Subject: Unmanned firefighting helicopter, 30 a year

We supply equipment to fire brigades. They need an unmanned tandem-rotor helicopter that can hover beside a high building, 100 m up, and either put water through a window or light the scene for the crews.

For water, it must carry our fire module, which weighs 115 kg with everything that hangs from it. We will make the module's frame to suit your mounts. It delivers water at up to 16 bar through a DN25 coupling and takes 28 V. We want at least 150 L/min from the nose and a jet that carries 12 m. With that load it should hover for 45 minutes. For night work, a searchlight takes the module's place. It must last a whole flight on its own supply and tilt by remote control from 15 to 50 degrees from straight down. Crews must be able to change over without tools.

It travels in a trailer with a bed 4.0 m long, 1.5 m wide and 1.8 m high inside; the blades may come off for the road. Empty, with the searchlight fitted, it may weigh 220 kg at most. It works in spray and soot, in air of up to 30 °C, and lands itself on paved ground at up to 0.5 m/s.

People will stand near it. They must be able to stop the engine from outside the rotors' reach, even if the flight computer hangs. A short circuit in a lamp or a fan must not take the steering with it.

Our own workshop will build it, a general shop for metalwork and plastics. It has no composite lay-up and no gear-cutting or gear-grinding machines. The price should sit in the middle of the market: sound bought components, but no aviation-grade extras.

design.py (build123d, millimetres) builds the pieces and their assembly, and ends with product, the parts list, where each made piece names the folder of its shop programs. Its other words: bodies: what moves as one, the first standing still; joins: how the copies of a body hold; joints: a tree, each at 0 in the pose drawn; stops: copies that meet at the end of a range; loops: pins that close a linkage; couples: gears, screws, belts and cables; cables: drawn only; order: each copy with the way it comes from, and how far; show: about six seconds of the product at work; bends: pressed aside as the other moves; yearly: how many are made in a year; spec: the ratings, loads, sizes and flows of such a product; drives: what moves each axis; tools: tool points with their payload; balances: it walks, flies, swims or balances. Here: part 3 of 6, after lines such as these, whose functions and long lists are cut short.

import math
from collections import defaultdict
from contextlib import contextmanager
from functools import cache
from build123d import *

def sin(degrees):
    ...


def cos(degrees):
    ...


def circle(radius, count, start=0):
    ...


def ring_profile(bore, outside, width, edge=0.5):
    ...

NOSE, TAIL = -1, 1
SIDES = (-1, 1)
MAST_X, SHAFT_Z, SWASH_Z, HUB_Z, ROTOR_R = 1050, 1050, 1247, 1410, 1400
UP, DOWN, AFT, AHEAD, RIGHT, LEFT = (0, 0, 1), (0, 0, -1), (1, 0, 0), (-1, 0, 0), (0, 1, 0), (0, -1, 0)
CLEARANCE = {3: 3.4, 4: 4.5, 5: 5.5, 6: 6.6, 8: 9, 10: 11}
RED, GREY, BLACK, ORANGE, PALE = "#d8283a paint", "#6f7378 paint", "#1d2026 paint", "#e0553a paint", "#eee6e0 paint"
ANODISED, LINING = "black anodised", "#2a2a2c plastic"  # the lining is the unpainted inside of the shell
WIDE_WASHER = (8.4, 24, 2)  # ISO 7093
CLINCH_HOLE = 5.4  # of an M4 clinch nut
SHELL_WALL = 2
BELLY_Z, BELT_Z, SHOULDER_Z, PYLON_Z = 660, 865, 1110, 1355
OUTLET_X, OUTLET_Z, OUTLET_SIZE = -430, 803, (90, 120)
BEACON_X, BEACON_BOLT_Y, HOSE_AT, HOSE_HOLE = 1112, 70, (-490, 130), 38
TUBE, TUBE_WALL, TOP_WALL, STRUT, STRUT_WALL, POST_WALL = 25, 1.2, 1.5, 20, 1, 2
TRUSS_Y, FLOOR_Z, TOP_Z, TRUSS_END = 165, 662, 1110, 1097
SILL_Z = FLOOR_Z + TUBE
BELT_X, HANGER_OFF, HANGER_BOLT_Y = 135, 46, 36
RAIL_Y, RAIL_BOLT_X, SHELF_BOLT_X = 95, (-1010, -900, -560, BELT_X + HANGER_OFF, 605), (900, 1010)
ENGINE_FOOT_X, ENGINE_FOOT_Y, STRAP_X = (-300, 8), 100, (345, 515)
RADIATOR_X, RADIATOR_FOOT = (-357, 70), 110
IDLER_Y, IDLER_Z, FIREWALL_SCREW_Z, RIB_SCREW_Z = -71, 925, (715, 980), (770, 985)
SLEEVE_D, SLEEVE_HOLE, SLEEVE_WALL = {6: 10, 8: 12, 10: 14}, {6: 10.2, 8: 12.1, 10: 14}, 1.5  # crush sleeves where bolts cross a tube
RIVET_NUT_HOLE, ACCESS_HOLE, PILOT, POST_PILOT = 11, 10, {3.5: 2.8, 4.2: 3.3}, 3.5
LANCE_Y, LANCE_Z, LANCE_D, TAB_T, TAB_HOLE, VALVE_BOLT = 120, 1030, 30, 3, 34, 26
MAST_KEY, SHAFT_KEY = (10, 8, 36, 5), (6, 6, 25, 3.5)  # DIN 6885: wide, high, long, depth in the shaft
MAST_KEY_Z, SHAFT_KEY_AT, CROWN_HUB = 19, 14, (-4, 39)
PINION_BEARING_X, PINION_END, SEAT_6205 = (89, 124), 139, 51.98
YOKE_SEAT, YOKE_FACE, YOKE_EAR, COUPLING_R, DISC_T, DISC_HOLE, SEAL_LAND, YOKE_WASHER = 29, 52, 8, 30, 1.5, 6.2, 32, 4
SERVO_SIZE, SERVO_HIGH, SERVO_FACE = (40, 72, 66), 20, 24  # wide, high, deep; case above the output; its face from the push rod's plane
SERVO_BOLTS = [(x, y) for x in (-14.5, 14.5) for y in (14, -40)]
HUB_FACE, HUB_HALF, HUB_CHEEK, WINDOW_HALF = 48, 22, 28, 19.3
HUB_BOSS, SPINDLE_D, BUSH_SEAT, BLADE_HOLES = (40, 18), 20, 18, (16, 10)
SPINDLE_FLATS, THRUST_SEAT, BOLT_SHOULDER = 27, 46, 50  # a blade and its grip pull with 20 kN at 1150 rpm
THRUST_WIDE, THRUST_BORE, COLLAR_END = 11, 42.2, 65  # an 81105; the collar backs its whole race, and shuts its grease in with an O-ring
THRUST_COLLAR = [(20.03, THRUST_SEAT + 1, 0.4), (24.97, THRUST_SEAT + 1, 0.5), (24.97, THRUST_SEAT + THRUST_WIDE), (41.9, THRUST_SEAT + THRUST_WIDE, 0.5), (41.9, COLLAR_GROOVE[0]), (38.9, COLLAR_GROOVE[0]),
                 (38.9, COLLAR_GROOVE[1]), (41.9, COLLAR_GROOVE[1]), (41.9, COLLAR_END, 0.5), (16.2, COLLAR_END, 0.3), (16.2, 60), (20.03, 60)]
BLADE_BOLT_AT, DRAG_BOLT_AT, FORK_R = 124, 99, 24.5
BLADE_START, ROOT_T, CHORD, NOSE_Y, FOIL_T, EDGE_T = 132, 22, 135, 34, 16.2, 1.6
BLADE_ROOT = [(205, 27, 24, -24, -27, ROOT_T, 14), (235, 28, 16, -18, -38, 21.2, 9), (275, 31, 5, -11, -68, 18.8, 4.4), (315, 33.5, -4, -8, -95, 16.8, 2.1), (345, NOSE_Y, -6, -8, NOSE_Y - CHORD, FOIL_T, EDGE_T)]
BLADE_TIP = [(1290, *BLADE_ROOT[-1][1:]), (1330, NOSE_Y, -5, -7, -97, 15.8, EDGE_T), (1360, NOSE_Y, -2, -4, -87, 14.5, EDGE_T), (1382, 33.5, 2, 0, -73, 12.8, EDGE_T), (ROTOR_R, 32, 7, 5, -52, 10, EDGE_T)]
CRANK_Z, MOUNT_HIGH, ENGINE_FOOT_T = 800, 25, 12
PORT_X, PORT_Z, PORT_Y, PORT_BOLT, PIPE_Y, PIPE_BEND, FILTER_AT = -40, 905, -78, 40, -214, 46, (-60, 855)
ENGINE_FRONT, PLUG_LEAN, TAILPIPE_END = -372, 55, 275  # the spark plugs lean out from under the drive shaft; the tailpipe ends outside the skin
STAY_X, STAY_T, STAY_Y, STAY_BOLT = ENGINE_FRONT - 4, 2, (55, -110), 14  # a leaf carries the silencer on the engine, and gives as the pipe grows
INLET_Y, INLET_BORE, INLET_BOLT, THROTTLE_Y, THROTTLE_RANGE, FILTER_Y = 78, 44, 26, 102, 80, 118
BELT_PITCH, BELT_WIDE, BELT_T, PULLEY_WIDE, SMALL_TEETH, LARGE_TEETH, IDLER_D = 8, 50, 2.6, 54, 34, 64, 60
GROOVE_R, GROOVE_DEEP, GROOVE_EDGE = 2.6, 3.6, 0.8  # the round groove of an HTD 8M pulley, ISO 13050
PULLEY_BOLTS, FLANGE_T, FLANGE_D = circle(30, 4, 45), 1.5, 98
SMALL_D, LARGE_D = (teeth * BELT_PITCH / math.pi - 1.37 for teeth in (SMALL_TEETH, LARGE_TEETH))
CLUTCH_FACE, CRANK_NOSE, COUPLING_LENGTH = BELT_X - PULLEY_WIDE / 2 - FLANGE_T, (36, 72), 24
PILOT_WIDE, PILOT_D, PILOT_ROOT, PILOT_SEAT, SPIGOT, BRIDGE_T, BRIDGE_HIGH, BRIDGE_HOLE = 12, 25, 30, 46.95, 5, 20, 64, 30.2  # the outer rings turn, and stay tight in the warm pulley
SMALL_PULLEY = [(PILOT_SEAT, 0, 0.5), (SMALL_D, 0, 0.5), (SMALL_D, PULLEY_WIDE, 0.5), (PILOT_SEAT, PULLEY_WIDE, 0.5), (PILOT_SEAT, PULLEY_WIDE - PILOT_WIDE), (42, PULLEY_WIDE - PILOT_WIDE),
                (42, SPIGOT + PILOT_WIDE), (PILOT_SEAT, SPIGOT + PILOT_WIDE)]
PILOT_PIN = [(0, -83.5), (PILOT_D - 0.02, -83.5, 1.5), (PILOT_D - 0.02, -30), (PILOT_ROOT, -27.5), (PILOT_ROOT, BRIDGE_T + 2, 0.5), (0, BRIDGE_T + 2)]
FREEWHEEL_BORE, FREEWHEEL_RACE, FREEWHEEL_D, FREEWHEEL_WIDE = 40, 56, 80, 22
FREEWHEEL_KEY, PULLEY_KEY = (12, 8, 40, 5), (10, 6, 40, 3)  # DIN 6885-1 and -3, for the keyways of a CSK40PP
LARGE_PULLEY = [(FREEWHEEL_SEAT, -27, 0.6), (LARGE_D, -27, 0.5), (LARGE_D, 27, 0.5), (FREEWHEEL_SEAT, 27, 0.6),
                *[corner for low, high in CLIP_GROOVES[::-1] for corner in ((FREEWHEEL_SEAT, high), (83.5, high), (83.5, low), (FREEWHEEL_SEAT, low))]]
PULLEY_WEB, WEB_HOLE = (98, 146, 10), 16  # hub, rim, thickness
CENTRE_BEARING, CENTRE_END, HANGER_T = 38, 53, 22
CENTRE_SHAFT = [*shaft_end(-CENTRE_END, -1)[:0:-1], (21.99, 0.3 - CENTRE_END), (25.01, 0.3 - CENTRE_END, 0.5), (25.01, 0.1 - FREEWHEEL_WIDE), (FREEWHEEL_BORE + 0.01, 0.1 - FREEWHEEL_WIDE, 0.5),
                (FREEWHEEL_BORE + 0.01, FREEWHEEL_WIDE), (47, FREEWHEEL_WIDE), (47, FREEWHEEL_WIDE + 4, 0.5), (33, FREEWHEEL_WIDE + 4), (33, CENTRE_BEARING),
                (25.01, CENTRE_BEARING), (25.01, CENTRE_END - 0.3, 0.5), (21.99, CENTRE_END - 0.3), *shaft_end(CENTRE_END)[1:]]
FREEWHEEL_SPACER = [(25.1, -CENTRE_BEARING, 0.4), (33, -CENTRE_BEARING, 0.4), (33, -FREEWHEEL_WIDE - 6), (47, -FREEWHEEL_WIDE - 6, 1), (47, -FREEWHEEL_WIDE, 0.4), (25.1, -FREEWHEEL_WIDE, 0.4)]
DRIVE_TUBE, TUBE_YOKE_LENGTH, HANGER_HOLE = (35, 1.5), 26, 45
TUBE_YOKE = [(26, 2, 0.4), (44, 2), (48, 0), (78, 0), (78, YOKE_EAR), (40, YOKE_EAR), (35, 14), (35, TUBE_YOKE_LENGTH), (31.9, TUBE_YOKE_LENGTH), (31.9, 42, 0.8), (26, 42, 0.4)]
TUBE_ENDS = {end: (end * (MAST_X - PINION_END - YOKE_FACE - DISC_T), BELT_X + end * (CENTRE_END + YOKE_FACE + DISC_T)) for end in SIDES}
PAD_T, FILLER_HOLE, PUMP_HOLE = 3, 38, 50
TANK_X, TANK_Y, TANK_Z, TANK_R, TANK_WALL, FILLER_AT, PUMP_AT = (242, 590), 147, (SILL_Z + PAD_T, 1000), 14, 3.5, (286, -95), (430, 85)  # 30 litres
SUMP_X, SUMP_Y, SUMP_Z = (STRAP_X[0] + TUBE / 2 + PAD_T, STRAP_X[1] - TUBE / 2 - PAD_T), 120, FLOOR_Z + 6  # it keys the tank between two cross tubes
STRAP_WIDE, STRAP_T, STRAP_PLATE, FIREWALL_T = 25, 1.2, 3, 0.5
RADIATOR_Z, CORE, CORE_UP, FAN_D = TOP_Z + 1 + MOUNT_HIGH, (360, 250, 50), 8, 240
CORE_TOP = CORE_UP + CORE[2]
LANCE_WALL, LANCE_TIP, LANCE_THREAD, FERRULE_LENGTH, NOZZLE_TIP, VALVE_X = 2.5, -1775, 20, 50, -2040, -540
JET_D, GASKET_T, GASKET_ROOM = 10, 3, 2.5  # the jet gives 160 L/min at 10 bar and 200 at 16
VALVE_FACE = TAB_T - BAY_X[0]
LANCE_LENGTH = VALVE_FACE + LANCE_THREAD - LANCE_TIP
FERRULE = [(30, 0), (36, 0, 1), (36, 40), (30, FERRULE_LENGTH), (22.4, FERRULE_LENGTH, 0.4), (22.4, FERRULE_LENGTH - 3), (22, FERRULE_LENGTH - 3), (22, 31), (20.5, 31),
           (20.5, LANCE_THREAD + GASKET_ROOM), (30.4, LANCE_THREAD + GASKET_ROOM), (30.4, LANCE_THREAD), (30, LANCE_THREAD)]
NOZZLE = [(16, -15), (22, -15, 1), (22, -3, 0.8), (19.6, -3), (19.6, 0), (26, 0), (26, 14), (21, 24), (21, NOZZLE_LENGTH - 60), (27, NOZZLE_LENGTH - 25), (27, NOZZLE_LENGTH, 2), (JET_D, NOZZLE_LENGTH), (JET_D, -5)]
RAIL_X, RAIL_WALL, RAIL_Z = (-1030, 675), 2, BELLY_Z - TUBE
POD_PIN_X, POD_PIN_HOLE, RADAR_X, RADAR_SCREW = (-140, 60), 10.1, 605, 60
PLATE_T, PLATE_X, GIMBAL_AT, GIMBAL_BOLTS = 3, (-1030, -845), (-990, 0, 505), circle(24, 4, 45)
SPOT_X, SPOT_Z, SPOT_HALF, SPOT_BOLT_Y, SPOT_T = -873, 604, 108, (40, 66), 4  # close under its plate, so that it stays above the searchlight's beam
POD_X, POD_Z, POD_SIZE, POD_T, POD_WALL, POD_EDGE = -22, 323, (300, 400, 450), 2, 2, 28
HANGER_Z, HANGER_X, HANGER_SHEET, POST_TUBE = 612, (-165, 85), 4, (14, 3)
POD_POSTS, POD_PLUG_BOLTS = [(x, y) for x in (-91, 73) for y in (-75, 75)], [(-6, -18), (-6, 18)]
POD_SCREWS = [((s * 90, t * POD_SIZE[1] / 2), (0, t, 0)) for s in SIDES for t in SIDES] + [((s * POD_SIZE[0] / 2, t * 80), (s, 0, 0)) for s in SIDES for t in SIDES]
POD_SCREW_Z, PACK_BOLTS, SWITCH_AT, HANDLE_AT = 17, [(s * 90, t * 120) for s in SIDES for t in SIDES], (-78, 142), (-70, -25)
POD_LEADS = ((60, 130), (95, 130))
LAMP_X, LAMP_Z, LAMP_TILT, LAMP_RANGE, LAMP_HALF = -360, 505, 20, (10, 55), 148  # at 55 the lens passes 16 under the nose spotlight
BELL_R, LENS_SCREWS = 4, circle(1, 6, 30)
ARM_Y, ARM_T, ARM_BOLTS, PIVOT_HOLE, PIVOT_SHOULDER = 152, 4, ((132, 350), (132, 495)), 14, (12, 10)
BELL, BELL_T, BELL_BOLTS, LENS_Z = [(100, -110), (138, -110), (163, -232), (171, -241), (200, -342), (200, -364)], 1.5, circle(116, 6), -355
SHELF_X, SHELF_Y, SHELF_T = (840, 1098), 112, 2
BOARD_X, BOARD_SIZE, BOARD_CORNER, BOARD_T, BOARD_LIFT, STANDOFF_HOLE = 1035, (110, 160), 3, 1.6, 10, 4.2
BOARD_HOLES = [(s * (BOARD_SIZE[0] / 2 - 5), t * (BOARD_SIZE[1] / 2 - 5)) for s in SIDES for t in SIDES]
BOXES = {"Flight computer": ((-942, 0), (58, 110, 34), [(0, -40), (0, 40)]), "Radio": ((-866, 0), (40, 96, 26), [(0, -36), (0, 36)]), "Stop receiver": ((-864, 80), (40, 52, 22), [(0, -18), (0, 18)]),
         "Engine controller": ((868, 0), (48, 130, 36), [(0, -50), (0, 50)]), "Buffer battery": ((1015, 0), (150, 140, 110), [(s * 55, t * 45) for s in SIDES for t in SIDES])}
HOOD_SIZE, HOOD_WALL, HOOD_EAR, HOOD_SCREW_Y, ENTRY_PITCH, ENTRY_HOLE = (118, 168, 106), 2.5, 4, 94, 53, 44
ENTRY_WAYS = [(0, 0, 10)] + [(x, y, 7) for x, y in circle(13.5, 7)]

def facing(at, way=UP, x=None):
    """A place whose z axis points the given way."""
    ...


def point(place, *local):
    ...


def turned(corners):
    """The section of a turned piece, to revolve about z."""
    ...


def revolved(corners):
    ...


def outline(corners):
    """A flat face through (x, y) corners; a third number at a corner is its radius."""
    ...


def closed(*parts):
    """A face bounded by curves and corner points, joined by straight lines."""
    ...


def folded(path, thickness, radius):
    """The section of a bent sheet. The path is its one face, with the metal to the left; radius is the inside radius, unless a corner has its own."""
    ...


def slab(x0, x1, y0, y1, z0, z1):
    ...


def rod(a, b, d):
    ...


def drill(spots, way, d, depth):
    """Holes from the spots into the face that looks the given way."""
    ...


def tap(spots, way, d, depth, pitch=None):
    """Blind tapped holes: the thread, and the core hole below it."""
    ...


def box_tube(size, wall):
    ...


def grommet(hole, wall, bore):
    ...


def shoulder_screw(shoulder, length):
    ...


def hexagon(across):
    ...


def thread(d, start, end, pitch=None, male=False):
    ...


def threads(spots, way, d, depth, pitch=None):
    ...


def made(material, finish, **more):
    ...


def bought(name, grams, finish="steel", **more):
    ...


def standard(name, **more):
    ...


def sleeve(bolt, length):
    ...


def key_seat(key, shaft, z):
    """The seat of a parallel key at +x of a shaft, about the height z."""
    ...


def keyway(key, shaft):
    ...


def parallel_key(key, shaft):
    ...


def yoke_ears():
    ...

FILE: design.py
def make_blade_bolt():
    return shoulder_screw(BLADE_HOLES[0], BOLT_SHOULDER)


def make_drag_bolt():
    return shoulder_screw(BLADE_HOLES[1], BOLT_SHOULDER)


def make_thrust_bearing_seat():
    return revolved(ring_profile(26, 42, THRUST_WIDE - 3.05, 0.3))


def make_thrust_bearing_washer():
    return revolved([(d, z + THRUST_WIDE - 3, c) for d, z, c in ring_profile(25, 41.6, 3, 0.3)])


def make_thrust_collar():
    return revolved(THRUST_COLLAR)


def blade_curves(x, nose, front, rear, tail, thick, edge):
    """The upper half of a section, close to NACA 0012: the curve from the leading edge, and the curve to the trailing edge."""
    h, run = thick / 2, rear - tail
    return (Edge.make_bezier((x, nose, 0), (x, nose, 0.72 * h), (x, front + 0.52 * (nose - front), h), (x, front, h)),
            Edge.make_bezier((x, rear, h), (x, rear - 0.3 * run, h), (x, tail + 0.3 * run, 0.48 * h + 0.52 * edge / 2), (x, tail, edge / 2)))


def blade_section(row):
    nose, tail = blade_curves(*row)
    return closed(nose, tail, tail.mirror(Plane.XY).reversed(), nose.mirror(Plane.XY).reversed())


def make_rotor_blade():
    """Along x from the mast's axis. The section is symmetric, so turned over it serves the rotor of the other hand."""
    with BuildPart() as part:
        extrude(blade_section(BLADE_ROOT[0]), BLADE_ROOT[0][0] - BLADE_START, dir=AHEAD)
        loft([blade_section(row) for row in BLADE_ROOT])
        extrude(blade_section(BLADE_ROOT[-1]), BLADE_TIP[0][0] - BLADE_ROOT[-1][0], dir=AFT)
        loft([blade_section(row) for row in BLADE_TIP])
        drill([(HUB_FACE + BLADE_BOLT_AT, 0, ROOT_T)], UP, BLADE_HOLES[0], 2 * ROOT_T)
        drill([(HUB_FACE + DRAG_BOLT_AT, 0, ROOT_T)], UP, BLADE_HOLES[1], 2 * ROOT_T)
    return part.part


# ---------------------------------------------------------------- engine, belt and drive shaft

ENGINE_FEET = [(x, s * ENGINE_FOOT_Y, SILL_Z + 1 + MOUNT_HIGH + ENGINE_FOOT_T - CRANK_Z) for x in ENGINE_FOOT_X for s in SIDES]
PORT_BOLTS = [(PORT_X + s * PORT_BOLT, PORT_Y, PORT_Z - CRANK_Z) for s in SIDES]
STAY_BOLTS = [(STAY_X, STAY_Y[0], OUTLET_Z - CRANK_Z + s * STAY_BOLT) for s in SIDES]
SILENCER_BOLT = (STAY_X - STAY_T, STAY_Y[1], OUTLET_Z - CRANK_Z)
INLET = facing((FILTER_AT[0], INLET_Y, FILTER_AT[1] - CRANK_Z), RIGHT, AFT)
INLET_BOLTS = [(s * INLET_BOLT, t * INLET_BOLT) for s in SIDES for t in SIDES]
INLET_THREADS = [point(INLET, x, y, 0) for x, y in INLET_BOLTS]


def inlet_flange():
    half = INLET_BOLT + 8
    return outline([(-half, -half, 8), (half, -half, 8), (half, half, 8), (-half, half, 8)])


def make_engine():
    """About its crank's axis."""
    foot, lean = ENGINE_FEET[0][2], Vector(0, -sin(PLUG_LEAN), cos(PLUG_LEAN))
    with BuildPart() as part:
        add([rod((-325, 0, 0), (30, 0, 0), 140), rod((ENGINE_FRONT, 0, 0), (-322, 0, 0), 168)])  # crankcase, generator
        extrude(outline([(-255, -62, 40), (15, -62, 40), (15, 62, 40), (-255, 62, 40)]), 172)  # cylinders
        extrude(Pos(0, 0, 172) * outline([(-250, -68, 45), (10, -68, 45), (10, 68, 45), (-250, 68, 45)]), 24)  # head
        add([rod((x, -30, 180), Vector(x, -30, 180) + lean * 60, 20) for x in (-185, -55)])  # spark plugs
        add([rod(p, (ENGINE_FRONT, *p[1:]), 20) for p in STAY_BOLTS])
        add(rod((-362, 0, 112), (-250, 0, 112), 66))  # starter
        add([slab(x - 18, x + 18, -ENGINE_FOOT_Y - 18, ENGINE_FOOT_Y + 18, foot - ENGINE_FOOT_T, foot) for x in ENGINE_FOOT_X])
        add([slab(x - 18, x + 18, -45, 45, foot, -40) for x in ENGINE_FOOT_X])
        add(slab(PORT_X - 52, PORT_X + 52, PORT_Y, 0, PORT_Z - CRANK_Z - 30, PORT_Z - CRANK_Z + 30))  # exhaust port
        extrude(INLET * inlet_flange(), -INLET_Y)
        drill([INLET.position], RIGHT, INLET_BORE, 30)
        drill(INLET_THREADS, RIGHT, 6, 14)
        drill(STAY_BOLTS, AHEAD, 8, 17)
        drill([(30, 0, 0)], AFT, 30.1, 340)
        drill(ENGINE_FEET, UP, CLEARANCE[8], ENGINE_FOOT_T)
        drill(PORT_BOLTS, LEFT, 8, 18)
    return part.part


def make_engine_crank():
    with BuildPart() as part:
        add([rod((-305, 0, 0), (CRANK_NOSE[0], 0, 0), 30), rod((CRANK_NOSE[0], 0, 0), (CRANK_NOSE[1], 0, 0), 28)])
    return part.part


def make_throttle_body():
    """Along z from the engine's inlet."""
    axis, neck = THROTTLE_Y - INLET_Y, FILTER_Y - INLET_Y
    with BuildPart() as part:
        extrude(inlet_flange(), 6)
        add([rod((0, 0, 0), (0, 0, neck), 56), rod((0, 0, neck), (0, 0, neck + 22), 50), rod((-40, 0, axis), (32, 0, axis), 20)])
        extrude(Pos(0, 0, axis - 15) * outline([(-78, -22, 8), (-38, -22, 8), (-38, 60, 8), (-78, 60, 8)]), 30)  # gear motor and sensors
        drill([(0, 0, neck + 22)], UP, INLET_BORE, neck + 22)
        drill([(28, 0, axis)], AFT, 8.1, 64)
        drill([(x, y, 6) for x, y in INLET_BOLTS], UP, CLEARANCE[6], 6)
    return part.part


def make_throttle_plate():
    axis = THROTTLE_Y - INLET_Y
    with BuildPart() as part:
        add([rod((0, 0, axis - 0.75), (0, 0, axis + 0.75), INLET_BORE - 0.3), rod((-35.9, 0, axis), (27.9, 0, axis), 8)])
    return part.part


# The clutch's parts lie along z from the face that carries the pulley.
HUB_BACK, HUB_END, DRUM_BORE = CRANK_NOSE[0] - CLUTCH_FACE, CRANK_NOSE[1] + 2 - CLUTCH_FACE, 124


def make_clutch():
    """The hub, with its shoes swung out against the drum."""
    return revolved([(28, HUB_BACK), (60, HUB_BACK), (60, HUB_BACK + 6), (DRUM_BORE, HUB_BACK + 6, 1), (DRUM_BORE, HUB_END, 1), (28, HUB_END)])


def make_clutch_drum():
    return revolved([(0, HUB_END + 0.1), (DRUM_BORE + 0.02, HUB_END + 0.1), (DRUM_BORE + 0.02, HUB_BACK + 5), (DRUM_BORE + 8, HUB_BACK + 5, 1), (DRUM_BORE + 8, -COUPLING_LENGTH, 4), (0, -COUPLING_LENGTH)])


def make_clutch_coupling():
    """A rubber ring, bonded to the flange and spigot for the pulley."""
    with BuildPart() as part:
        revolve(turned([(40, -COUPLING_LENGTH), (104, -COUPLING_LENGTH), (112, -COUPLING_LENGTH + 4), (112, -8), (104, -4), (90, -4), (90, 0), (PILOT_SEAT - 0.04, 0),
                        (PILOT_SEAT - 0.04, FLANGE_T + SPIGOT - 0.2, 0.8), (40, FLANGE_T + SPIGOT - 0.2)]), Axis.Z)
        drill([(x, y, 0) for x, y in PULLEY_BOLTS], UP, 6, 16)
    return part.part


def make_exhaust():
    z, low, pipe = PORT_Z - CRANK_Z, OUTLET_Z - CRANK_Z, TAILPIPE_END + 140
    silencer, elbow = facing((OUTLET_X, -140, low), RIGHT), facing((PORT_X, PIPE_Y + PIPE_BEND, z - PIPE_BEND), AFT, UP)
    with BuildPart() as part:
        with BuildLine() as path:
            FilletPolyline((PORT_X, PORT_Y - 8, z), (PORT_X, PIPE_Y, z), (PORT_X, PIPE_Y, low), (OUTLET_X, PIPE_Y, low), (OUTLET_X, -120, low), radius=PIPE_BEND)
        with BuildSketch(Plane((PORT_X, PORT_Y - 8, z), z_dir=LEFT)):
            Circle(25)
        sweep(path=path.wire())
        add(facing((-95, PIPE_Y, low), AHEAD) * revolved([(0, 0), (48, 0), (76, 70), (76, 205), (48, 275), (0, 275)]))  # tuned chamber
        add(silencer * revolved([(0, 0), (84, 0, 12), (84, 235, 12), (38, 235), (38, pipe), (34, pipe), (34, 240), (0, 240)]))  # silencer and tailpipe
        add(silencer * revolved([(36, pipe - 75), (54, pipe - 75), (54, pipe - 5), (52, pipe - 5), (52, pipe - 74), (36, pipe - 74)]))  # heat shield where it passes the skin
        shield = 2 * (PIPE_BEND + 30)
        revolve(elbow * Rot(0, 0, 20) * turned([(shield, -30), (shield + 2, -30), (shield + 2, 30), (shield, 30)]), Axis(elbow.position, AFT), 60)  # heat shield of the header
        add([rod(point(elbow * Rot(0, 0, a), PIPE_BEND, 0, 0), point(elbow * Rot(0, 0, a), shield / 2 + 0.5, 0, 0), 8) for a in (30, 70)])
        add([slab(PORT_X - 52, PORT_X + 52, PORT_Y - 8, PORT_Y, z - 30, z + 30), rod(SILENCER_BOLT, (OUTLET_X, *SILENCER_BOLT[1:]), 20)])
        drill(PORT_BOLTS, RIGHT, CLEARANCE[8], 8)
        drill([SILENCER_BOLT], AFT, 8, 17)
    return part.part


def make_exhaust_stay():
    """In y, and z from the silencer's axis."""
    root, tip = STAY_Y
    with BuildPart() as part:
        extrude(outline([(root + 12, -STAY_BOLT - 11, 8), (root + 12, STAY_BOLT + 11, 8), (tip - 12, 12, 8), (tip - 12, -12, 8)]), STAY_T)
        drill([(root, s * STAY_BOLT, STAY_T) for s in SIDES] + [(tip, 0, STAY_T)], UP, CLEARANCE[8], STAY_T)
    return part.part


def make_air_filter():
    return revolved([(50, 0), (60, 0), (60, 22), (100, 26, 3), (92, 112, 6), (0, 112), (0, 22), (50, 22)])


def make_rubber_mount():
    return revolved([(0, -20), (8, -20, 0.6), (8, 0), (35, 0), (35, 3), (31, MOUNT_HIGH / 2), (35, MOUNT_HIGH - 3), (35, MOUNT_HIGH), (8, MOUNT_HIGH), (8, MOUNT_HIGH - 14), (0, MOUNT_HIGH - 14)])


def groove_centres(outside):
    """The centres of the groove at +x and of its rounded edge."""
    centre, reach, apart = outside / 2 - GROOVE_DEEP + GROOVE_R, outside / 2 - GROOVE_EDGE + 0.1, GROOVE_R + GROOVE_EDGE
    x = (reach ** 2 - apart ** 2 + centre ** 2) / 2 / centre
    return Vector(centre, 0), Vector(x, math.sqrt(reach ** 2 - x ** 2))


def belt_grooves(teeth, outside, z):
    centre, edge = groove_centres(outside)
    mouth, tip = centre + (edge - centre).normalized() * GROOVE_R, edge + edge.normalized() * GROOVE_EDGE
    lip = Edge.make_three_point_arc(mouth, edge + ((mouth + tip) / 2 - edge).normalized() * GROOVE_EDGE, tip)
    floor = Edge.make_three_point_arc((mouth.X, -mouth.Y), (centre.X - GROOVE_R, 0), mouth)
    groove = Solid.extrude(Pos(0, 0, z) * closed(lip.mirror(Plane.XZ).reversed(), floor, lip, (tip.X + 2, tip.Y), (tip.X + 2, -tip.Y)), (0, 0, PULLEY_WIDE + 2))
    return [groove.rotate(Axis.Z, 360 * k / teeth) for k in range(teeth)]


def make_small_pulley():
    with BuildPart() as part:
        revolve(turned(SMALL_PULLEY), Axis.Z)
        add(belt_grooves(SMALL_TEETH, SMALL_D, -1), mode=Mode.SUBTRACT)
        drill([(x, y, PULLEY_WIDE) for x, y in PULLEY_BOLTS], UP, CLEARANCE[6], PULLEY_WIDE)
    return part.part


def make_large_pulley():
    with BuildPart() as part:
        revolve(turned(LARGE_PULLEY), Axis.Z)
        add(belt_grooves(LARGE_TEETH, LARGE_D, -PULLEY_WIDE / 2 - 1), mode=Mode.SUBTRACT)
        hub, rim, web = PULLEY_WEB
        for s in SIDES:
            revolve(turned([(hub, s * web / 2), (rim, s * web / 2), (rim, s * PULLEY_WIDE), (hub, s * PULLEY_WIDE)]), Axis.Z, mode=Mode.SUBTRACT)
        drill([(x, y, web / 2) for x, y in circle((hub + rim) / 4, 8)], UP, WEB_HOLE, web)
        add(keyway(PULLEY_KEY, FREEWHEEL_D), mode=Mode.SUBTRACT)
    return part.part


def make_pilot_bearing_inner():
    return revolved(ring_profile(PILOT_D, 32, PILOT_WIDE))


def make_pilot_bearing_outer():
    return revolved(ring_profile(32.6, 47, PILOT_WIDE))


def make_pilot_pin():
    return revolved(PILOT_PIN)


def make_pilot_bridge():
    with BuildPart() as part:
        with BuildSketch():
            RectangleRounded(TUBE - 2 * IDLER_Y, BRIDGE_HIGH, 6)
        extrude(amount=BRIDGE_T)
        drill([(0, 0, BRIDGE_T)], UP, BRIDGE_HOLE, BRIDGE_T)
        drill([(s * IDLER_Y, 0, BRIDGE_T) for s in SIDES], UP, 8, BRIDGE_T)
    return part.part


def make_belt_flange():
    with BuildPart() as part:
        add(rod((0, 0, 0), (0, 0, FLANGE_T), FLANGE_D))
        drill([(0, 0, FLANGE_T)], UP, 47.3, FLANGE_T)
        drill([(x, y, FLANGE_T) for x, y in PULLEY_BOLTS], UP, CLEARANCE[6], FLANGE_T)
    return part.part


def belt_face(out):
    """The belt's run at a depth out from the pulleys' tips, in y and z; the idler bears on its back."""
    wheels = [(Vector(0, SHAFT_Z), LARGE_D / 2 + out), (Vector(IDLER_Y, IDLER_Z), out - BELT_T - IDLER_D / 2), (Vector(0, CRANK_Z), SMALL_D / 2 + out)]
    normals = [(b - a).normalized().rotate(Axis.Z, -math.degrees(math.acos((r - s) / (b - a).length))) for (a, r), (b, s) in zip(wheels, wheels[1:] + wheels[:1])]
    return closed(*[Edge.make_tangent_arc(c + normals[k - 1] * r, normals[k - 1].rotate(Axis.Z, 90), c + normals[k] * r) for k, (c, r) in enumerate(wheels)])


def make_toothed_belt():
    with BuildPart() as part:
        extrude(Plane.YZ * (belt_face(BELT_T - 0.01) - belt_face(0.01)), BELT_WIDE / 2, both=True)
    return part.part


IDLER_FOOT = HANGER_OFF - TUBE / 2


def make_tensioner_hub():
    return revolved([(0, -27), (30, -27, 0.5), (30, IDLER_FOOT), (8, IDLER_FOOT), (8, IDLER_FOOT - 20), (0, IDLER_FOOT - 20)])


def make_tensioner_roller():
    return revolved([(d, z - 27, c) for d, z, c in ring_profile(30.1, IDLER_D, 54, 1)])


def make_centre_shaft():
    with BuildPart() as part:
        revolve(turned(CENTRE_SHAFT), Axis.Z)
        for s in SIDES:
            extrude(key_seat(SHAFT_KEY, 22, s * (CENTRE_END + SHAFT_KEY_AT)), 10, mode=Mode.SUBTRACT)
        extrude(key_seat(FREEWHEEL_KEY, FREEWHEEL_BORE, 0), 10, mode=Mode.SUBTRACT)
    return part.part


def make_freewheel():
    """The outer ring, with its sprags and balls."""
    wide, _, _, deep = PULLEY_KEY
    with BuildPart() as part:
        revolve(turned(ring_profile(FREEWHEEL_RACE + 0.02, FREEWHEEL_D, FREEWHEEL_WIDE)), Axis.Z)
        add(slab(FREEWHEEL_D / 2 - deep - 0.1, FREEWHEEL_D, -wide / 2, wide / 2, 0, FREEWHEEL_WIDE), mode=Mode.SUBTRACT)
    return part.part

def make_freewheel_race():
    with BuildPart() as part:
        revolve(turned(ring_profile(FREEWHEEL_BORE, FREEWHEEL_RACE, FREEWHEEL_WIDE)), Axis.Z)
        add(keyway(FREEWHEEL_KEY, FREEWHEEL_BORE), mode=Mode.SUBTRACT)
    return part.part


def make_freewheel_spacer():
    return revolved(FREEWHEEL_SPACER)


def make_freewheel_key():
    return parallel_key(FREEWHEEL_KEY, FREEWHEEL_BORE)


def make_pulley_key():
    return parallel_key(PULLEY_KEY, FREEWHEEL_D)


def make_shaft_hanger():
    """Along the shaft from its inner face; +x is up."""
    top, seat = TOP_Z - TUBE - SHAFT_Z, CENTRE_END - HANGER_OFF + HANGER_T / 2
    with BuildPart() as part:
        extrude(outline([(top, -45), (top, 45), (8, 45, 6), (-33, 22, 26), (-33, -22, 26), (8, -45, 6)]), HANGER_T)
        drill([(0, 0, 0)], DOWN, SEAT_6205, seat)
        drill([(0, 0, 0)], DOWN, HANGER_HOLE, HANGER_T)
        chamfer([e for e in part.edges().filter_by(GeomType.CIRCLE) if abs(e.radius - SEAT_6205 / 2) < 0.001 and e.is_closed and abs(e.arc_center.Z) < 0.01], 0.4)
        tap([(top, s * HANGER_BOLT_Y, HANGER_T / 2) for s in SIDES], AFT, 8, 17)
    return part.part


def make_coupling_disc():
    with BuildPart() as part:
        extrude(outline([(x, y, 8) for x, y in circle(COUPLING_R + 8 * math.sqrt(2), 4)]), DISC_T)
        drill([(0, 0, DISC_T)], UP, 30, DISC_T)
        drill([(x, y, DISC_T) for x, y in circle(COUPLING_R, 4)], UP, DISC_HOLE, DISC_T)
    return part.part


def make_tube_yoke():
    with BuildPart() as part:
        revolve(turned(TUBE_YOKE), Axis.Z)
        extrude(yoke_ears(), 50, mode=Mode.INTERSECT)
        drill([(s * COUPLING_R, 0, YOKE_EAR) for s in SIDES], UP, DISC_HOLE, YOKE_EAR)
    return part.part


def drive_tube(end):
    length = abs(TUBE_ENDS[end][0] - TUBE_ENDS[end][1]) - 2 * TUBE_YOKE_LENGTH
    return revolved([(d, z) for d, z, _ in ring_profile(DRIVE_TUBE[0] - 2 * DRIVE_TUBE[1], DRIVE_TUBE[0], length)])


def make_front_drive_tube():
    return drive_tube(NOSE)


def make_rear_drive_tube():
    return drive_tube(TAIL)


def tank_body(wall):
    with BuildPart() as part:
        add(slab(TANK_X[0] + wall, TANK_X[1] - wall, wall - TANK_Y, TANK_Y - wall, TANK_Z[0] + wall, TANK_Z[1] - wall))
        fillet(part.edges(), TANK_R - wall)
        sump = slab(SUMP_X[0] + wall, SUMP_X[1] - wall, wall - SUMP_Y, SUMP_Y - wall, SUMP_Z + wall, TANK_Z[0] + 30)
        add(sump.fillet(8 - wall, sump.edges()))
        add(rod((*FILLER_AT, TANK_Z[1] - 10), (*FILLER_AT, TANK_Z[1] + 25 - wall), 50 - 2 * wall))
        inside = lambda e, x0, x1, y: x0 - 1 < e.center().X < x1 + 1 and abs(e.center().Y) < y + 1
        fillet([e for e in part.edges() if abs(e.center().Z - TANK_Z[0] - wall) < 0.01 and inside(e, *SUMP_X, SUMP_Y)
                or abs(e.center().Z - TANK_Z[1] + wall) < 0.01 and e.is_closed], PAD_T + wall)
    return part.part


def make_fuel_tank():
    with BuildPart() as part:
        add(tank_body(0))
        add(tank_body(TANK_WALL), mode=Mode.SUBTRACT)
        drill([(*FILLER_AT, TANK_Z[1] + 25)], UP, FILLER_HOLE, 5)
        drill([(*PUMP_AT, TANK_Z[1])], UP, PUMP_HOLE, 5)
    return part.part


def make_tank_pad():
    with BuildPart() as part:
        extrude(Plane.XZ * folded([(-TUBE / 2, -18), (-TUBE / 2, 0), (TUBE / 2, 0), (TUBE / 2, -18)], PAD_T, 0.5), 130, both=True)
    return part.part


def make_tank_strap():
    y, foot, top, half = TANK_Y + 0.3, SILL_Z + 1, TANK_Z[1], STRAP_WIDE / 2
    with BuildPart() as part:
        extrude(Plane.YZ * folded([(-y, foot), (-y, top), (y, top), (y, foot)], STRAP_T, TANK_R), half, both=True)
        add([slab(-half, half, s * y, s * (TRUSS_Y + 12), foot, foot + STRAP_PLATE) for s in SIDES])
        add(slab(-half - 4, half + 4, -105, -45, top, top + 10))  # buckle
        drill([(0, s * TRUSS_Y, foot + STRAP_PLATE) for s in SIDES], UP, CLEARANCE[8], STRAP_PLATE)
    return part.part


def make_filler_neck():
    return revolved([(50, 0), (58, 0), (58, 201), (66, 201), (66, 221, 3), (0, 221), (0, 205), (50, 205)])


def make_fuel_pump():
    return revolved([(0, -322), (40, -322, 4), (40, -200), (14, -190), (14, -14), (43, -12), (44, -10), (44, -8), (43, -7), (43, 2), (66, 2), (66, 5, 1), (16, 5), (16, 20, 2), (0, 20)])


def make_pump_seal():
    return grommet(PUMP_HOLE, TANK_WALL, 41.8)


def make_firewall():
    with BuildPart() as part:
        extrude(outline([(-150, SILL_Z + 12, 4), (150, SILL_Z + 12, 4), (150, TANK_Z[1], 4), (-150, TANK_Z[1], 4)]), FIREWALL_T)
        drill([(s * IDLER_Y, z, FIREWALL_T) for s in SIDES for z in FIREWALL_SCREW_Z], UP, CLEARANCE[4], FIREWALL_T)
        drill([(IDLER_Y, IDLER_Z, FIREWALL_T)], UP, 16, FIREWALL_T)
        drill([(0, CRANK_Z, FIREWALL_T)], UP, 32, FIREWALL_T)
        drill([(s * IDLER_Y, CRANK_Z, FIREWALL_T) for s in SIDES], UP, CLEARANCE[8], FIREWALL_T)
    return part.part


RADIATOR_EARS = [(s * RADIATOR_FOOT, t * TRUSS_Y, 4) for s in SIDES for t in SIDES]


def make_radiator():
    x, y, top, guard = CORE[0] / 2, CORE[1] / 2, CORE_TOP, CORE_TOP + 44
    with BuildPart() as part:
        add([slab(-x, x, -y, y, CORE_UP, top)] + [slab(-x, x, s * y, s * (y + 23), CORE_UP - 4, top + 4) for s in SIDES])  # core and tanks
        add([slab(u - 16, u + 16, math.copysign(y + 5, v), v + math.copysign(15, v), 0, 4) for u, v, _ in RADIATOR_EARS])
        add(slab(-x, x, -y - 4, y + 4, top, top + 10))  # plenum
        add(rod((0, 0, top), (0, 0, guard), FAN_D + 9))  # shroud
        drill([(0, 0, guard)], UP, FAN_D + 4, guard - top - 1)
        add([slab(0, FAN_D / 2 + 3.5, -4, 4, guard - 6, guard).rotate(Axis.Z, 45 + 90 * k) for k in range(4)] + [rod((0, 0, top + 32), (0, 0, guard + 6), 84)])  # motor on its struts
        add([revolved([(d, guard - 4), (d + 4, guard - 4), (d + 4, guard), (d, guard)]) for d in range(100, FAN_D - 8, 20)])  # finger guard
        add([rod((75, -y - 8, top), (75, -y - 8, guard - 8), 22), rod((75, -y - 8, guard - 8), (75, -y - 8, guard + 4), 44)])  # filler and cap
        drill(RADIATOR_EARS, UP, CLEARANCE[8], 4)
    return part.part


def make_radiator_fan():
    with BuildPart() as part:
        add(rod((0, 0, CORE_TOP + 6), (0, 0, CORE_TOP + 31.9), 86))
        blade = Pos(0, 0, CORE_TOP + 19) * Rot(25, 0, 0) * slab(34, FAN_D / 2 - 3, -22, 22, -1, 1)
        add([blade.rotate(Axis.Z, 360 * k / 7) for k in range(7)])
    return part.part


# ---------------------------------------------------------------- lance, rails and camera

def make_lance():
    return revolved([(d, z) for d, z, _ in ring_profile(LANCE_D - 2 * LANCE_WALL, LANCE_D, LANCE_LENGTH)])


def make_ferrule():
    return revolved(FERRULE)


def make_nozzle():
    return revolved(NOZZLE)


def make_lance_gasket():
    return revolved(ring_profile(24, 30, GASKET_T, 0.2))


VALVE_BOLTS = [(VALVE_FACE - VALVE_X, 0, s * VALVE_BOLT) for s in SIDES]


def make_fire_valve_body():
    """About the ball's centre."""
    face, back = VALVE_FACE - VALVE_X, HOSE_AT[0] - VALVE_X
    with BuildPart() as part:
        add([slab(face, face + 12, -22, 22, -35, 35), rod((face, 0, 0), (back + 19, 0, 0), 42), rod((-26, 0, 0), (26, 0, 0), 54), rod((back, 0, 0), (back, 0, -70), 32)])
        add([rod((0, 0, 0), (0, -34, 0), 26), slab(-32, 40, -88, -33, -28, 28)])  # actuator
        Sphere(20.05, mode=Mode.SUBTRACT)
        add([rod((face, 0, 0), (back + 12.5, 0, 0), 25), rod((back, 0, 0), (back, 0, -70), 24), rod((0, 0, 0), (0, -40, 0), 10.1)], mode=Mode.SUBTRACT)
        drill([(face, 0, 0)], AHEAD, LANCE_D, LANCE_THREAD + GASKET_ROOM)
        drill(VALVE_BOLTS, AHEAD, 6, 12)
    return part.part


def make_fire_valve_ball():
    with BuildPart() as part:
        Sphere(20)
        add(rod((0, -15, 0), (0, -39.9, 0), 10))
        Hole(12.5)
    return part.part


def make_payload_rail():
    with BuildPart() as part:
        extrude(Plane.YZ.offset(RAIL_X[0]) * box_tube(TUBE, RAIL_WALL), RAIL_X[1] - RAIL_X[0])
        drill([(x, 0, TUBE / 2) for x in RAIL_BOLT_X], UP, SLEEVE_HOLE[8], RAIL_WALL)
        drill([(x, 0, -TUBE / 2) for x in RAIL_BOLT_X], DOWN, CLEARANCE[8], RAIL_WALL)
        drill([(x, TUBE / 2, 0) for x in POD_PIN_X], RIGHT, POD_PIN_HOLE, TUBE)
        drill([(RADAR_X + s * RADAR_SCREW, 0, -TUBE / 2) for s in SIDES], DOWN, PILOT[4.2], 3)
    return part.part


def make_rail_sleeve():
    return sleeve(8, TUBE - RAIL_WALL + SHELL_WALL)


def make_belly_spacer():
    return sleeve(8, SHELL_WALL)


def make_belly_washer():
    return revolved(ring_profile(*WIDE_WASHER, 0.2))


def make_height_radar():
    with BuildPart() as part:
        extrude(outline([(-50, -33, 8), (50, -33, 8), (50, 33, 8), (-50, 33, 8)]), -44)
        add(slab(-RADAR_SCREW - 8, RADAR_SCREW + 8, -12, 12, -3, 0))
        add(slab(-12, 12, -40, 40, -7, 0), mode=Mode.SUBTRACT)
        drill([(s * RADAR_SCREW, 0, 0) for s in SIDES], UP, CLEARANCE[4], 3)
    return part.part


def make_camera_plate():
    y = RAIL_Y + TUBE / 2
    with BuildPart() as part:
        extrude(outline([(PLATE_X[0], -y, 8), (PLATE_X[1], -y, 8), (PLATE_X[1], y, 8), (PLATE_X[0], y, 8)]), PLATE_T)
        drill([(x, s * RAIL_Y, PLATE_T) for x in RAIL_BOLT_X[:2] for s in SIDES], UP, CLEARANCE[8], PLATE_T)
        drill([(GIMBAL_AT[0] + x, y, PLATE_T) for x, y in GIMBAL_BOLTS], UP, CLEARANCE[4], PLATE_T)
        drill([(SPOT_X, s * y, PLATE_T) for y in SPOT_BOLT_Y for s in SIDES], UP, CLEARANCE[6], PLATE_T)
        drill([(GIMBAL_AT[0], 0, PLATE_T)], UP, 16, PLATE_T)
    return part.part


GIMBAL_TOP = RAIL_Z - PLATE_T - GIMBAL_AT[2]


def make_gimbal_base():
    with BuildPart() as part:
        revolve(turned([(0, GIMBAL_TOP), (64, GIMBAL_TOP), (64, GIMBAL_TOP - 12, 2), (38, GIMBAL_TOP - 12), (38, 90), (0, 90)]), Axis.Z)
        drill([(x, y, GIMBAL_TOP) for x, y in GIMBAL_BOLTS], UP, 4, 9)
    return part.part


def make_gimbal_arm():
    with BuildPart() as part:
        add([rod((0, 0, 72), (0, 0, 89.9), 38), rod((52, 0, 0), (64, 0, 0), 38)])
        extrude(Plane.XZ * outline([(0, 72), (54, 72, 14), (54, 0), (63, 0), (63, 81, 22), (0, 81)]), 11, both=True)
    return part.part


def make_gimbal_yoke():
    with BuildPart() as part:
        extrude(outline([(0, 31), (40, 31, 6), (40, -31, 6), (0, -31), (0, -38), (47, -38, 12), (47, 38, 12), (0, 38)]), 9, both=True)
        add([rod((42, 0, 0), (51.9, 0, 0), 36)] + [rod((0, s * 29.1, 0), (0, s * 41, 0), 44) for s in SIDES])
    return part.part


def make_gimbal_camera():
    with BuildPart() as part:
        Sphere(36)
        Box(80, 58, 80, mode=Mode.INTERSECT)
        add(rod((0, 0, 0), (-36.5, 0, 0), 26))
        drill([(-36.5, 0, 0)], AHEAD, 20, 2)
    return part.part


def make_spot_hanger():
    top = RAIL_Z - PLATE_T - SPOT_T
    with BuildPart() as part:
        extrude(Plane.YZ * folded([(SPOT_BOLT_Y[0] - 12, top), (SPOT_HALF, top), (SPOT_HALF, SPOT_Z - 11)], SPOT_T, 5), 15, both=True)
        drill([(0, y, top + SPOT_T) for y in SPOT_BOLT_Y], UP, CLEARANCE[6], SPOT_T)
        drill([(s * 7.5, 150, SPOT_Z) for s in SIDES], RIGHT, CLEARANCE[5], 300)
    return part.part


SPOT_BOLTS = {t: [(s * 7.5, t * SPOT_HALF, 0) for s in SIDES] for t in SIDES}


def make_twin_spotlight():
    with BuildPart() as part:
        add([slab(-15, 15, -SPOT_HALF, SPOT_HALF, -9, 9), rod((15, 0, -40), (15, 0, 14), 70)])
        extrude(Plane.YZ.offset(-40) * outline([(-66, -128, 14), (66, -128, 14), (66, -30, 14), (-66, -30, 14)]), 140)
        add([facing((-57, s * 105, -59), AFT) * revolved([(0, 4), (76, 4), (76, 0), (88, 0, 2), (88, 135), (80, 160, 4), (0, 160)]) for s in SIDES])
        for t in SIDES:
            drill(SPOT_BOLTS[t], (0, t, 0), 5, 14)
    return part.part


# ---------------------------------------------------------------- lighting pod; the case about its centre

def make_pod_hanger():
    y = RAIL_Y + TUBE / 2 + 0.4
    with BuildPart() as part:
        extrude(Plane.YZ.offset(HANGER_X[0]) * folded([(y, BELLY_Z - 1), (y, HANGER_Z + HANGER_SHEET), (-y, HANGER_Z + HANGER_SHEET), (-y, BELLY_Z - 1)], HANGER_SHEET, HANGER_SHEET), HANGER_X[1] - HANGER_X[0], dir=AFT)
        drill([(x, 150, RAIL_Z + TUBE / 2) for x in POD_PIN_X], RIGHT, 10.8, 300)
        drill([(POD_X + x, v, HANGER_Z + HANGER_SHEET) for x, v in POD_POSTS], UP, CLEARANCE[6], HANGER_SHEET)
        drill([(POD_X + POD_PLUG_BOLTS[0][0], 0, HANGER_Z + HANGER_SHEET)], UP, 34, HANGER_SHEET)
    return part.part


def make_lock_pin():
    grip = TUBE + HANGER_SHEET + 0.6
    return revolved([(0, -grip - 8), (10, -grip - 8, 1), (10, -grip - 3), (10.8, -grip - 1.5), (10, -grip), (10, 0), (16, 0), (16, 10), (22, 14), (22, 20, 2), (8, 20), (8, 24), (0, 24)])


POD_TOP = POD_SIZE[2] / 2


def make_pod_post():
    return revolved([(d, z) for d, z, _ in ring_profile(POST_TUBE[0] - 2 * POST_TUBE[1], POST_TUBE[0], HANGER_Z - POD_Z - POD_TOP)])


def make_pod_plug():
    with BuildPart() as part:
        revolve(turned([(0, 0), (56, 0), (56, 26, 8), (32, 26), (32, 72, 2), (0, 72)]), Axis.Z)
        drill([(0, y, 0) for _, y in POD_PLUG_BOLTS], DOWN, 5, 12)
    return part.part


def pod_tray(holes):
    """The lid, with its flanges down from z = 0; turned over, the floor."""
    x, y = POD_SIZE[0] / 2 - POD_T, POD_SIZE[1] / 2 - POD_T
    with BuildPart() as part:
        for plane, half, run in ((Plane.XZ, x, y), (Plane.YZ, y, x)):
            extrude(plane * folded([(-half, -POD_EDGE), (-half, -POD_T), (half, -POD_T), (half, -POD_EDGE)], POD_T, POD_T), run - 3, both=True)
        for at, way in POD_SCREWS:
            drill([(*at, -POD_SCREW_Z)], way, CLEARANCE[4], POD_T)
        for spots, d in holes:
            drill([(*at, 0) for at in spots], UP, d, POD_T)
    return part.part


def make_case_lid():
    return pod_tray([(POD_POSTS, CLEARANCE[6]), (POD_PLUG_BOLTS, CLEARANCE[5]), ([(POD_PLUG_BOLTS[0][0], 0)], 16)])


def make_case_floor():
    return pod_tray([(PACK_BOLTS, CLEARANCE[6])])


WALL_X, WALL_Y = POD_SIZE[0] / 2 - POD_T - 0.1, POD_SIZE[1] / 2 - POD_T - 0.1


def pod_wall(front):
    """The front and the left side in one bend; turned about, the rear and the right side."""
    with BuildPart() as part:
        extrude(folded([(-WALL_X, WALL_Y - 2), (-WALL_X, -WALL_Y), (WALL_X - 2, -WALL_Y)], POD_WALL, 2), POD_TOP - 2 * POD_T - 0.2, both=True)
        for at, way in POD_SCREWS:
            drill([(*at, s * (POD_TOP - POD_SCREW_Z)) for s in SIDES], way, CLINCH_HOLE, 5)
        if front:
            drill([(-WALL_X, s * y, z - POD_Z) for y, z in ARM_BOLTS for s in SIDES], AHEAD, CLEARANCE[6], POD_WALL)
            drill([(-WALL_X, HANDLE_AT[0], HANDLE_AT[1] + s * 48) for s in SIDES], AHEAD, CLEARANCE[5], POD_WALL)
            drill([(-WALL_X, *at) for at in POD_LEADS], AHEAD, 14, POD_WALL)
            add(Pos(SWITCH_AT[0], -WALL_Y, SWITCH_AT[1]) * slab(-6.45, 6.45, -1, 3, -9.6, 9.6), mode=Mode.SUBTRACT)
    return part.part


def make_case_front_wall():
    return pod_wall(True)


def make_case_rear_wall():
    return pod_wall(False)


def make_case_corner():
    with BuildPart() as part:
        extrude(outline([(0, 0), (POD_EDGE, 0), (POD_EDGE, POD_T), (POD_T, POD_T), (POD_T, POD_EDGE), (0, POD_EDGE)]), POD_TOP - POD_EDGE - 0.3, both=True)
    return part.part


def make_lamp_battery():
    with BuildPart() as part:
        extrude(outline([(-110, -140, 10), (110, -140, 10), (110, 140, 10), (-110, 140, 10)]), 260)
        drill([(*at, 0) for at in PACK_BOLTS], DOWN, 6, 14)
    return part.part


def make_pod_switch():
    with BuildPart() as part:
        add([slab(-9.5, 9.5, -6.35, 6.35, -11, 0), slab(-10.5, 10.5, -7.5, 7.5, 0, 2), slab(-3.9, 3.9, -2.4, 2.4, -17.1, -11)])
        extrude(Plane.XZ * outline([(-8.3, 2), (8.3, 2), (8.3, 5.1), (-8.3, 3)]), 5, both=True)
    return part.part


def make_case_handle():
    with BuildPart() as part:
        with BuildLine() as path:
            FilletPolyline((-48, 0, 0), (-48, 0, 32), (48, 0, 32), (48, 0, 0), radius=14)
        with BuildSketch(Plane.XY):
            with Locations((-48, 0)):
                Circle(5)
        sweep(path=path.wire())
        drill([(s * 48, 0, 0) for s in SIDES], DOWN, 5, 12)
    return part.part


ARM_FOOT = POD_X - WALL_X
LAMP_SERVO = facing((LAMP_X, ARM_Y + ARM_T - SERVO_FACE, LAMP_Z), LEFT, UP)


def lamp_arm(side):
    """An arm and a strut in one plate, with a flange toward the middle."""
    x, z = LAMP_X, LAMP_Z
    with BuildPart() as part:
        extrude(Pos(0, 0, 330) * folded([(x - 30, side * (ARM_Y + ARM_T * (side < 0))), (ARM_FOOT - ARM_T * (side > 0), side * (ARM_Y + ARM_T * (side < 0))), (ARM_FOOT - ARM_T * (side > 0), side * 120)], ARM_T, ARM_T), 220, dir=UP)
        extrude(Plane.XZ * outline([(ARM_FOOT + 1, 330), (ARM_FOOT + 1, 516), (-198, 516, 8), (-215, z + 35, 8), (x - 29, z + 35, 20), (x - 29, z - 35, 20), (x + 18, z - 35, 20), (-198, 330, 8)]), 200, both=True, mode=Mode.INTERSECT)
        extrude(Plane.XZ * outline([(-312, z - 22, 6), (-200, 375, 6), (-200, z - 22, 6)]), 200, both=True, mode=Mode.SUBTRACT)
        drill([(ARM_FOOT, side * y, h) for y, h in ARM_BOLTS], AFT, CLEARANCE[6], ARM_T)
        drill([(x, 200, z)], RIGHT, 16 if side > 0 else PIVOT_HOLE, 400)
        if side > 0:
            drill([point(LAMP_SERVO, u, v, -SERVO_FACE) for u, v in SERVO_BOLTS], RIGHT, CLEARANCE[4], ARM_T)
    return part.part


def make_left_lamp_arm():
    return lamp_arm(-1)


def make_right_lamp_arm():
    return lamp_arm(1)


def make_lamp_head():
    """About its pivot; it shines toward -z."""
    fins = [(d, z + s) for z in range(-70, 50, 20) for d, s in ((232, 0), (232, 12), (206, 12), (206, 20))]
    with BuildPart() as part:
        revolve(turned([(0, -125), (190, -125), (196, -110), (280, -110), (280, -92, 3), (232, -88), *fins, (206, 68, 10), (0, 68)]), Axis.Z)
        for side in SIDES:
            extrude(Plane.XZ.offset(-side * 95) * outline([(-75, -92, 10), (75, -92, 10), (75, 92, 10), (-75, 92, 10)]), LAMP_HALF - 95, dir=(0, side, 0))
            panel = Face(outline([(-50, -66, 6), (50, -66, 6), (50, 66, 6), (-50, 66, 6)]).outer_wire(), [Wire.make_circle(22)])
            extrude(Plane.XZ.offset(-side * LAMP_HALF) * panel, 6, dir=(0, -side, 0), mode=Mode.SUBTRACT)  # sunk in its frame, round the pivot's boss
        add([rod((x, y, -93), (x, y, -84), 10) for x, y in circle(129, 12) if abs(x) > 80])  # screw heads of the flange
        drill([(x, y, -110) for x, y in BELL_BOLTS], DOWN, 5, 12)
        drill([(0, -LAMP_HALF, 0)], LEFT, 10, 18)
        extrude(Rot(0, -LAMP_TILT, 0) * facing((0, LAMP_HALF, 0), LEFT, UP) * hexagon(9.93), 12, dir=LEFT, mode=Mode.SUBTRACT)
    return part.part


def make_lamp_bell():
    with BuildPart() as part:
        revolve(Plane.XZ * folded(BELL[::-1], BELL_T, BELL_R), Axis.Z)
        drill([(x, y, BELL[0][1]) for x, y in BELL_BOLTS], UP, CLEARANCE[5], BELL_T)
        for x, y in LENS_SCREWS:
            drill([(205 * x, 205 * y, LENS_Z)], (x, y, 0), CLEARANCE[4], 10)
    return part.part


LENS_R = BELL[-1][0] - BELL_T - 0.15


def make_lamp_lens():
    with BuildPart() as part:
        revolve(turned([(0, LENS_Z - 6), (2 * LENS_R, LENS_Z - 6), (2 * LENS_R, LENS_Z + 6), (2 * LENS_R - 26, LENS_Z + 6), (2 * LENS_R - 26, LENS_Z - 3), (0, LENS_Z - 3)]), Axis.Z)
        for x, y in LENS_SCREWS:
            drill([(200 * x, 200 * y, LENS_Z)], (x, y, 0), 4, 12)
    return part.part


def make_pivot_bush():
    return revolved([(12.04, -4), (PIVOT_HOLE + 0.06, -4, 0.3), (PIVOT_HOLE + 0.06, 0), (20, 0), (20, 1), (12.04, 1)])


def make_pivot_screw():
    return shoulder_screw(*PIVOT_SHOULDER)


# ---------------------------------------------------------------- electrics

def shelf(end):
    with BuildPart() as part:
        extrude(outline([(end * x, y, 6) for x, y in ((SHELF_X[0], -SHELF_Y), (SHELF_X[1], -SHELF_Y), (SHELF_X[1], SHELF_Y), (SHELF_X[0], SHELF_Y))]), SHELF_T)
        drill([(end * x, s * RAIL_Y, SHELF_T) for x in SHELF_BOLT_X for s in SIDES], UP, CLEARANCE[8], SHELF_T)
        drill([(u + x, v + y, SHELF_T) for (u, v), _, screws in BOXES.values() if u * end > 0 for x, y in screws], UP, CLEARANCE[4], SHELF_T)
        if end == NOSE:
            drill([(x - BOARD_X, y, SHELF_T) for x, y in BOARD_HOLES], UP, STANDOFF_HOLE, SHELF_T)
            drill([(-BOARD_X, s * HOOD_SCREW_Y, SHELF_T) for s in SIDES], UP, CLINCH_HOLE, SHELF_T)
    return part.part


def make_front_shelf():
    return shelf(NOSE)


def make_rear_shelf():
    return shelf(TAIL)


def make_power_board():
    with BuildPart() as part:
        with BuildSketch():
            RectangleRounded(*BOARD_SIZE, BOARD_CORNER)
            with Locations(BOARD_HOLES):
                Circle(1.6, mode=Mode.SUBTRACT)
        extrude(amount=BOARD_T)
    return part.part


def make_standoff():
    return revolved([(3, 0), (4.2, 0), (4.2, BOARD_LIFT), (3, BOARD_LIFT)])


def make_board_hood():
    x, y, high = HOOD_SIZE
    with BuildPart() as part:
        with BuildSketch():
            RectangleRounded(x, y, 5)
        extrude(amount=high)
        fillet(part.edges().group_by(Axis.Z)[-1], 4)
        with BuildSketch():
            SlotCenterToCenter(2 * HOOD_SCREW_Y, 16, rotation=90)
        extrude(amount=HOOD_EAR)
        with BuildSketch():
            RectangleRounded(x - 2 * HOOD_WALL, y - 2 * HOOD_WALL, 5 - HOOD_WALL)
        extrude(amount=high - HOOD_WALL, mode=Mode.SUBTRACT)
        drill([(0, k * ENTRY_PITCH, high) for k in (-1, 0, 1)], UP, ENTRY_HOLE, HOOD_WALL)
        drill([(0, s * HOOD_SCREW_Y, HOOD_EAR) for s in SIDES], UP, CLEARANCE[4], HOOD_EAR)
    return part.part


def make_cable_entry():
    with BuildPart() as part:
        add(grommet(ENTRY_HOLE, HOOD_WALL, 0))
        for x, y, d in ENTRY_WAYS:
            drill([(x, y, HOOD_WALL + 2)], UP, d, HOOD_WALL + 4)
    return part.part


def equipment_box(name):
    _, (x, y, high), screws = BOXES[name]
    with BuildPart() as part:
        with BuildSketch():
            RectangleRounded(x, y, 4)
        extrude(amount=high)
        add([rod((0, s * y / 4, high), (0, s * y / 4, high + 8), 16) for s in SIDES])  # keyed sockets
        drill([(*at, 0) for at in screws], DOWN, 4, 10)
    return part.part


def box_threads(name):
    return threads([(*at, 0) for at in BOXES[name][2]], DOWN, 4, 10)


def make_flight_computer():
    return equipment_box("Flight computer")


def make_radio():
    return equipment_box("Radio")


def make_stop_receiver():
    return equipment_box("Stop receiver")


def make_engine_controller():
    return equipment_box("Engine controller")


def make_buffer_battery():
    return equipment_box("Buffer battery")


def make_antenna():
    return revolved([(0, -14), (8, -14, 0.6), (8, 0), (16, 0), (16, 10), (10, 14), (10, 100), (64, 104), (64, 120, 6), (0, 120)])


SWITCH_NECK = [(0, -42), (20, -42), (20, -12), (22, -12), (22, 0), (29, 0), (29, 6)]
NECK_THREAD = [thread(22, (0, 0, 0), (0, 0, -12), 1.5, True)]


def make_stop_button():
    return revolved([*SWITCH_NECK, (16, 6), (16, 12), (38, 12), (38, 21, 5), (0, 21)])


def make_main_switch():
    with BuildPart() as part:
        revolve(turned([*SWITCH_NECK, (22, 8), (0, 8)]), Axis.Z)
        add(slab(-11, 11, -3, 3, 7, 20))  # handle
    return part.part


def make_switch_nut():
    return revolved(ring_profile(22, 30, 8, 0.4))


# ---------------------------------------------------------------- parts list

PIECES = {
    "Left panel": made("ASA", RED),
    "Right panel": made("ASA", RED),
    "Nose cowl": made("ASA", RED, inside=LINING),
    "Tail cowl": made("ASA", RED, inside=LINING),
    "Tail door": made("ASA", RED, inside=LINING),
    "Sill lug": made("PA12", "black plastic"),
    "Head lug": made("PA12", "black plastic"),
    "Belly tray": made("ASA", GREY, inside=LINING),
    "Chin pan": made("ASA", GREY, inside=LINING),
    "Tail pan": made("ASA", GREY, inside=LINING),
    "Cowl rib": made("ASA", "black plastic"),
    "Roof bow": made("ASA", "black plastic"),
    "Seam tab": made("aluminium 5052-H32", "aluminium"),
    "Vent screen": made("stainless steel 304", "stainless steel"),
    "Belly screen": made("stainless steel 304", "stainless steel"),
    "Panel grommet": bought("canopy grommet 14 x 2 with bonded steel sleeve, bore 5", 4, "black rubber", material="rubber EPDM"),
    "Lead grommet": bought("cable grommet 14 x 2, bore 9", 1, "black rubber", material="rubber EPDM"),
    "Hose grommet": bought("grommet 38 x 2, bore 33", 3, "black rubber", material="rubber EPDM"),
    "Panel screw": standard("ISO7380 M5x16", finish="stainless steel"),
    "Seam screw": standard("TAPPING 3.5x13"),
    "Rib screw": standard("TAPPING 4.2x19"),
    "Position light": bought("LED position light 28 V 2 W", 25, "dark grey plastic", material="PC"),
    "Light bar": bought("LED warning light bar 28 V 18 W", 600, "#b81c28 plastic", material="PC", threads=threads([(0, s * BEACON_BOLT_Y, 0) for s in SIDES], UP, 5, 12)),
    "Lower longeron": made("structural steel S355", BLACK),
    "Upper longeron": made("structural steel S355", BLACK),
    "Cross tube": made("structural steel S355", BLACK),
    "Rail tube": made("structural steel S355", BLACK),
    "Engine tube": made("structural steel S355", BLACK),
    "Hanger tube": made("structural steel S355", BLACK),
    "Antenna tube": made("structural steel S355", BLACK),
    "Vee diagonal": made("structural steel S355", BLACK),
    "Middle diagonal": made("structural steel S355", BLACK),
    "End diagonal": made("structural steel S355", BLACK),
    "Bay brace": made("structural steel S355", BLACK),
    "Belt stay": made("structural steel S355", BLACK),
    "End post": made("structural steel S355", BLACK),
    "Firewall post": made("structural steel S355", BLACK),
    "Leg bulkhead": made("structural steel S355", BLACK),
    "Leg socket": made("structural steel S355", BLACK),
    "Socket gusset": made("structural steel S355", BLACK),
    "Lance tab": made("structural steel S355", BLACK),
    "Panel post": made("structural steel S355", BLACK),
    "Tube sleeve": made("structural steel S355", BLACK),
    "Deck sleeve": made("structural steel S355", BLACK),
    "Loom grommet": bought("cable grommet 44 x 4, bore 38", 4, "black rubber", material="rubber EPDM"),
    "Lance grommet": bought("grommet 34 x 3, bore 30", 3, "black rubber", material="rubber EPDM"),
    "Rivet nut": bought("rivet nut M8, flat head", 6, "zinc steel", material="steel", threads=[thread(8, (0, 0, 1), (0, 0, -16))]),
    "Leg": made("aluminium 6061-T6", BLACK),
    "Saddle": made("aluminium 5052-H32", BLACK),
    "Tie down lug": made("aluminium 5052-H32", BLACK),
    "Skid": made("aluminium 6061-T6", BLACK),
    "Leg sleeve": made("aluminium 6061-T6", "aluminium"),
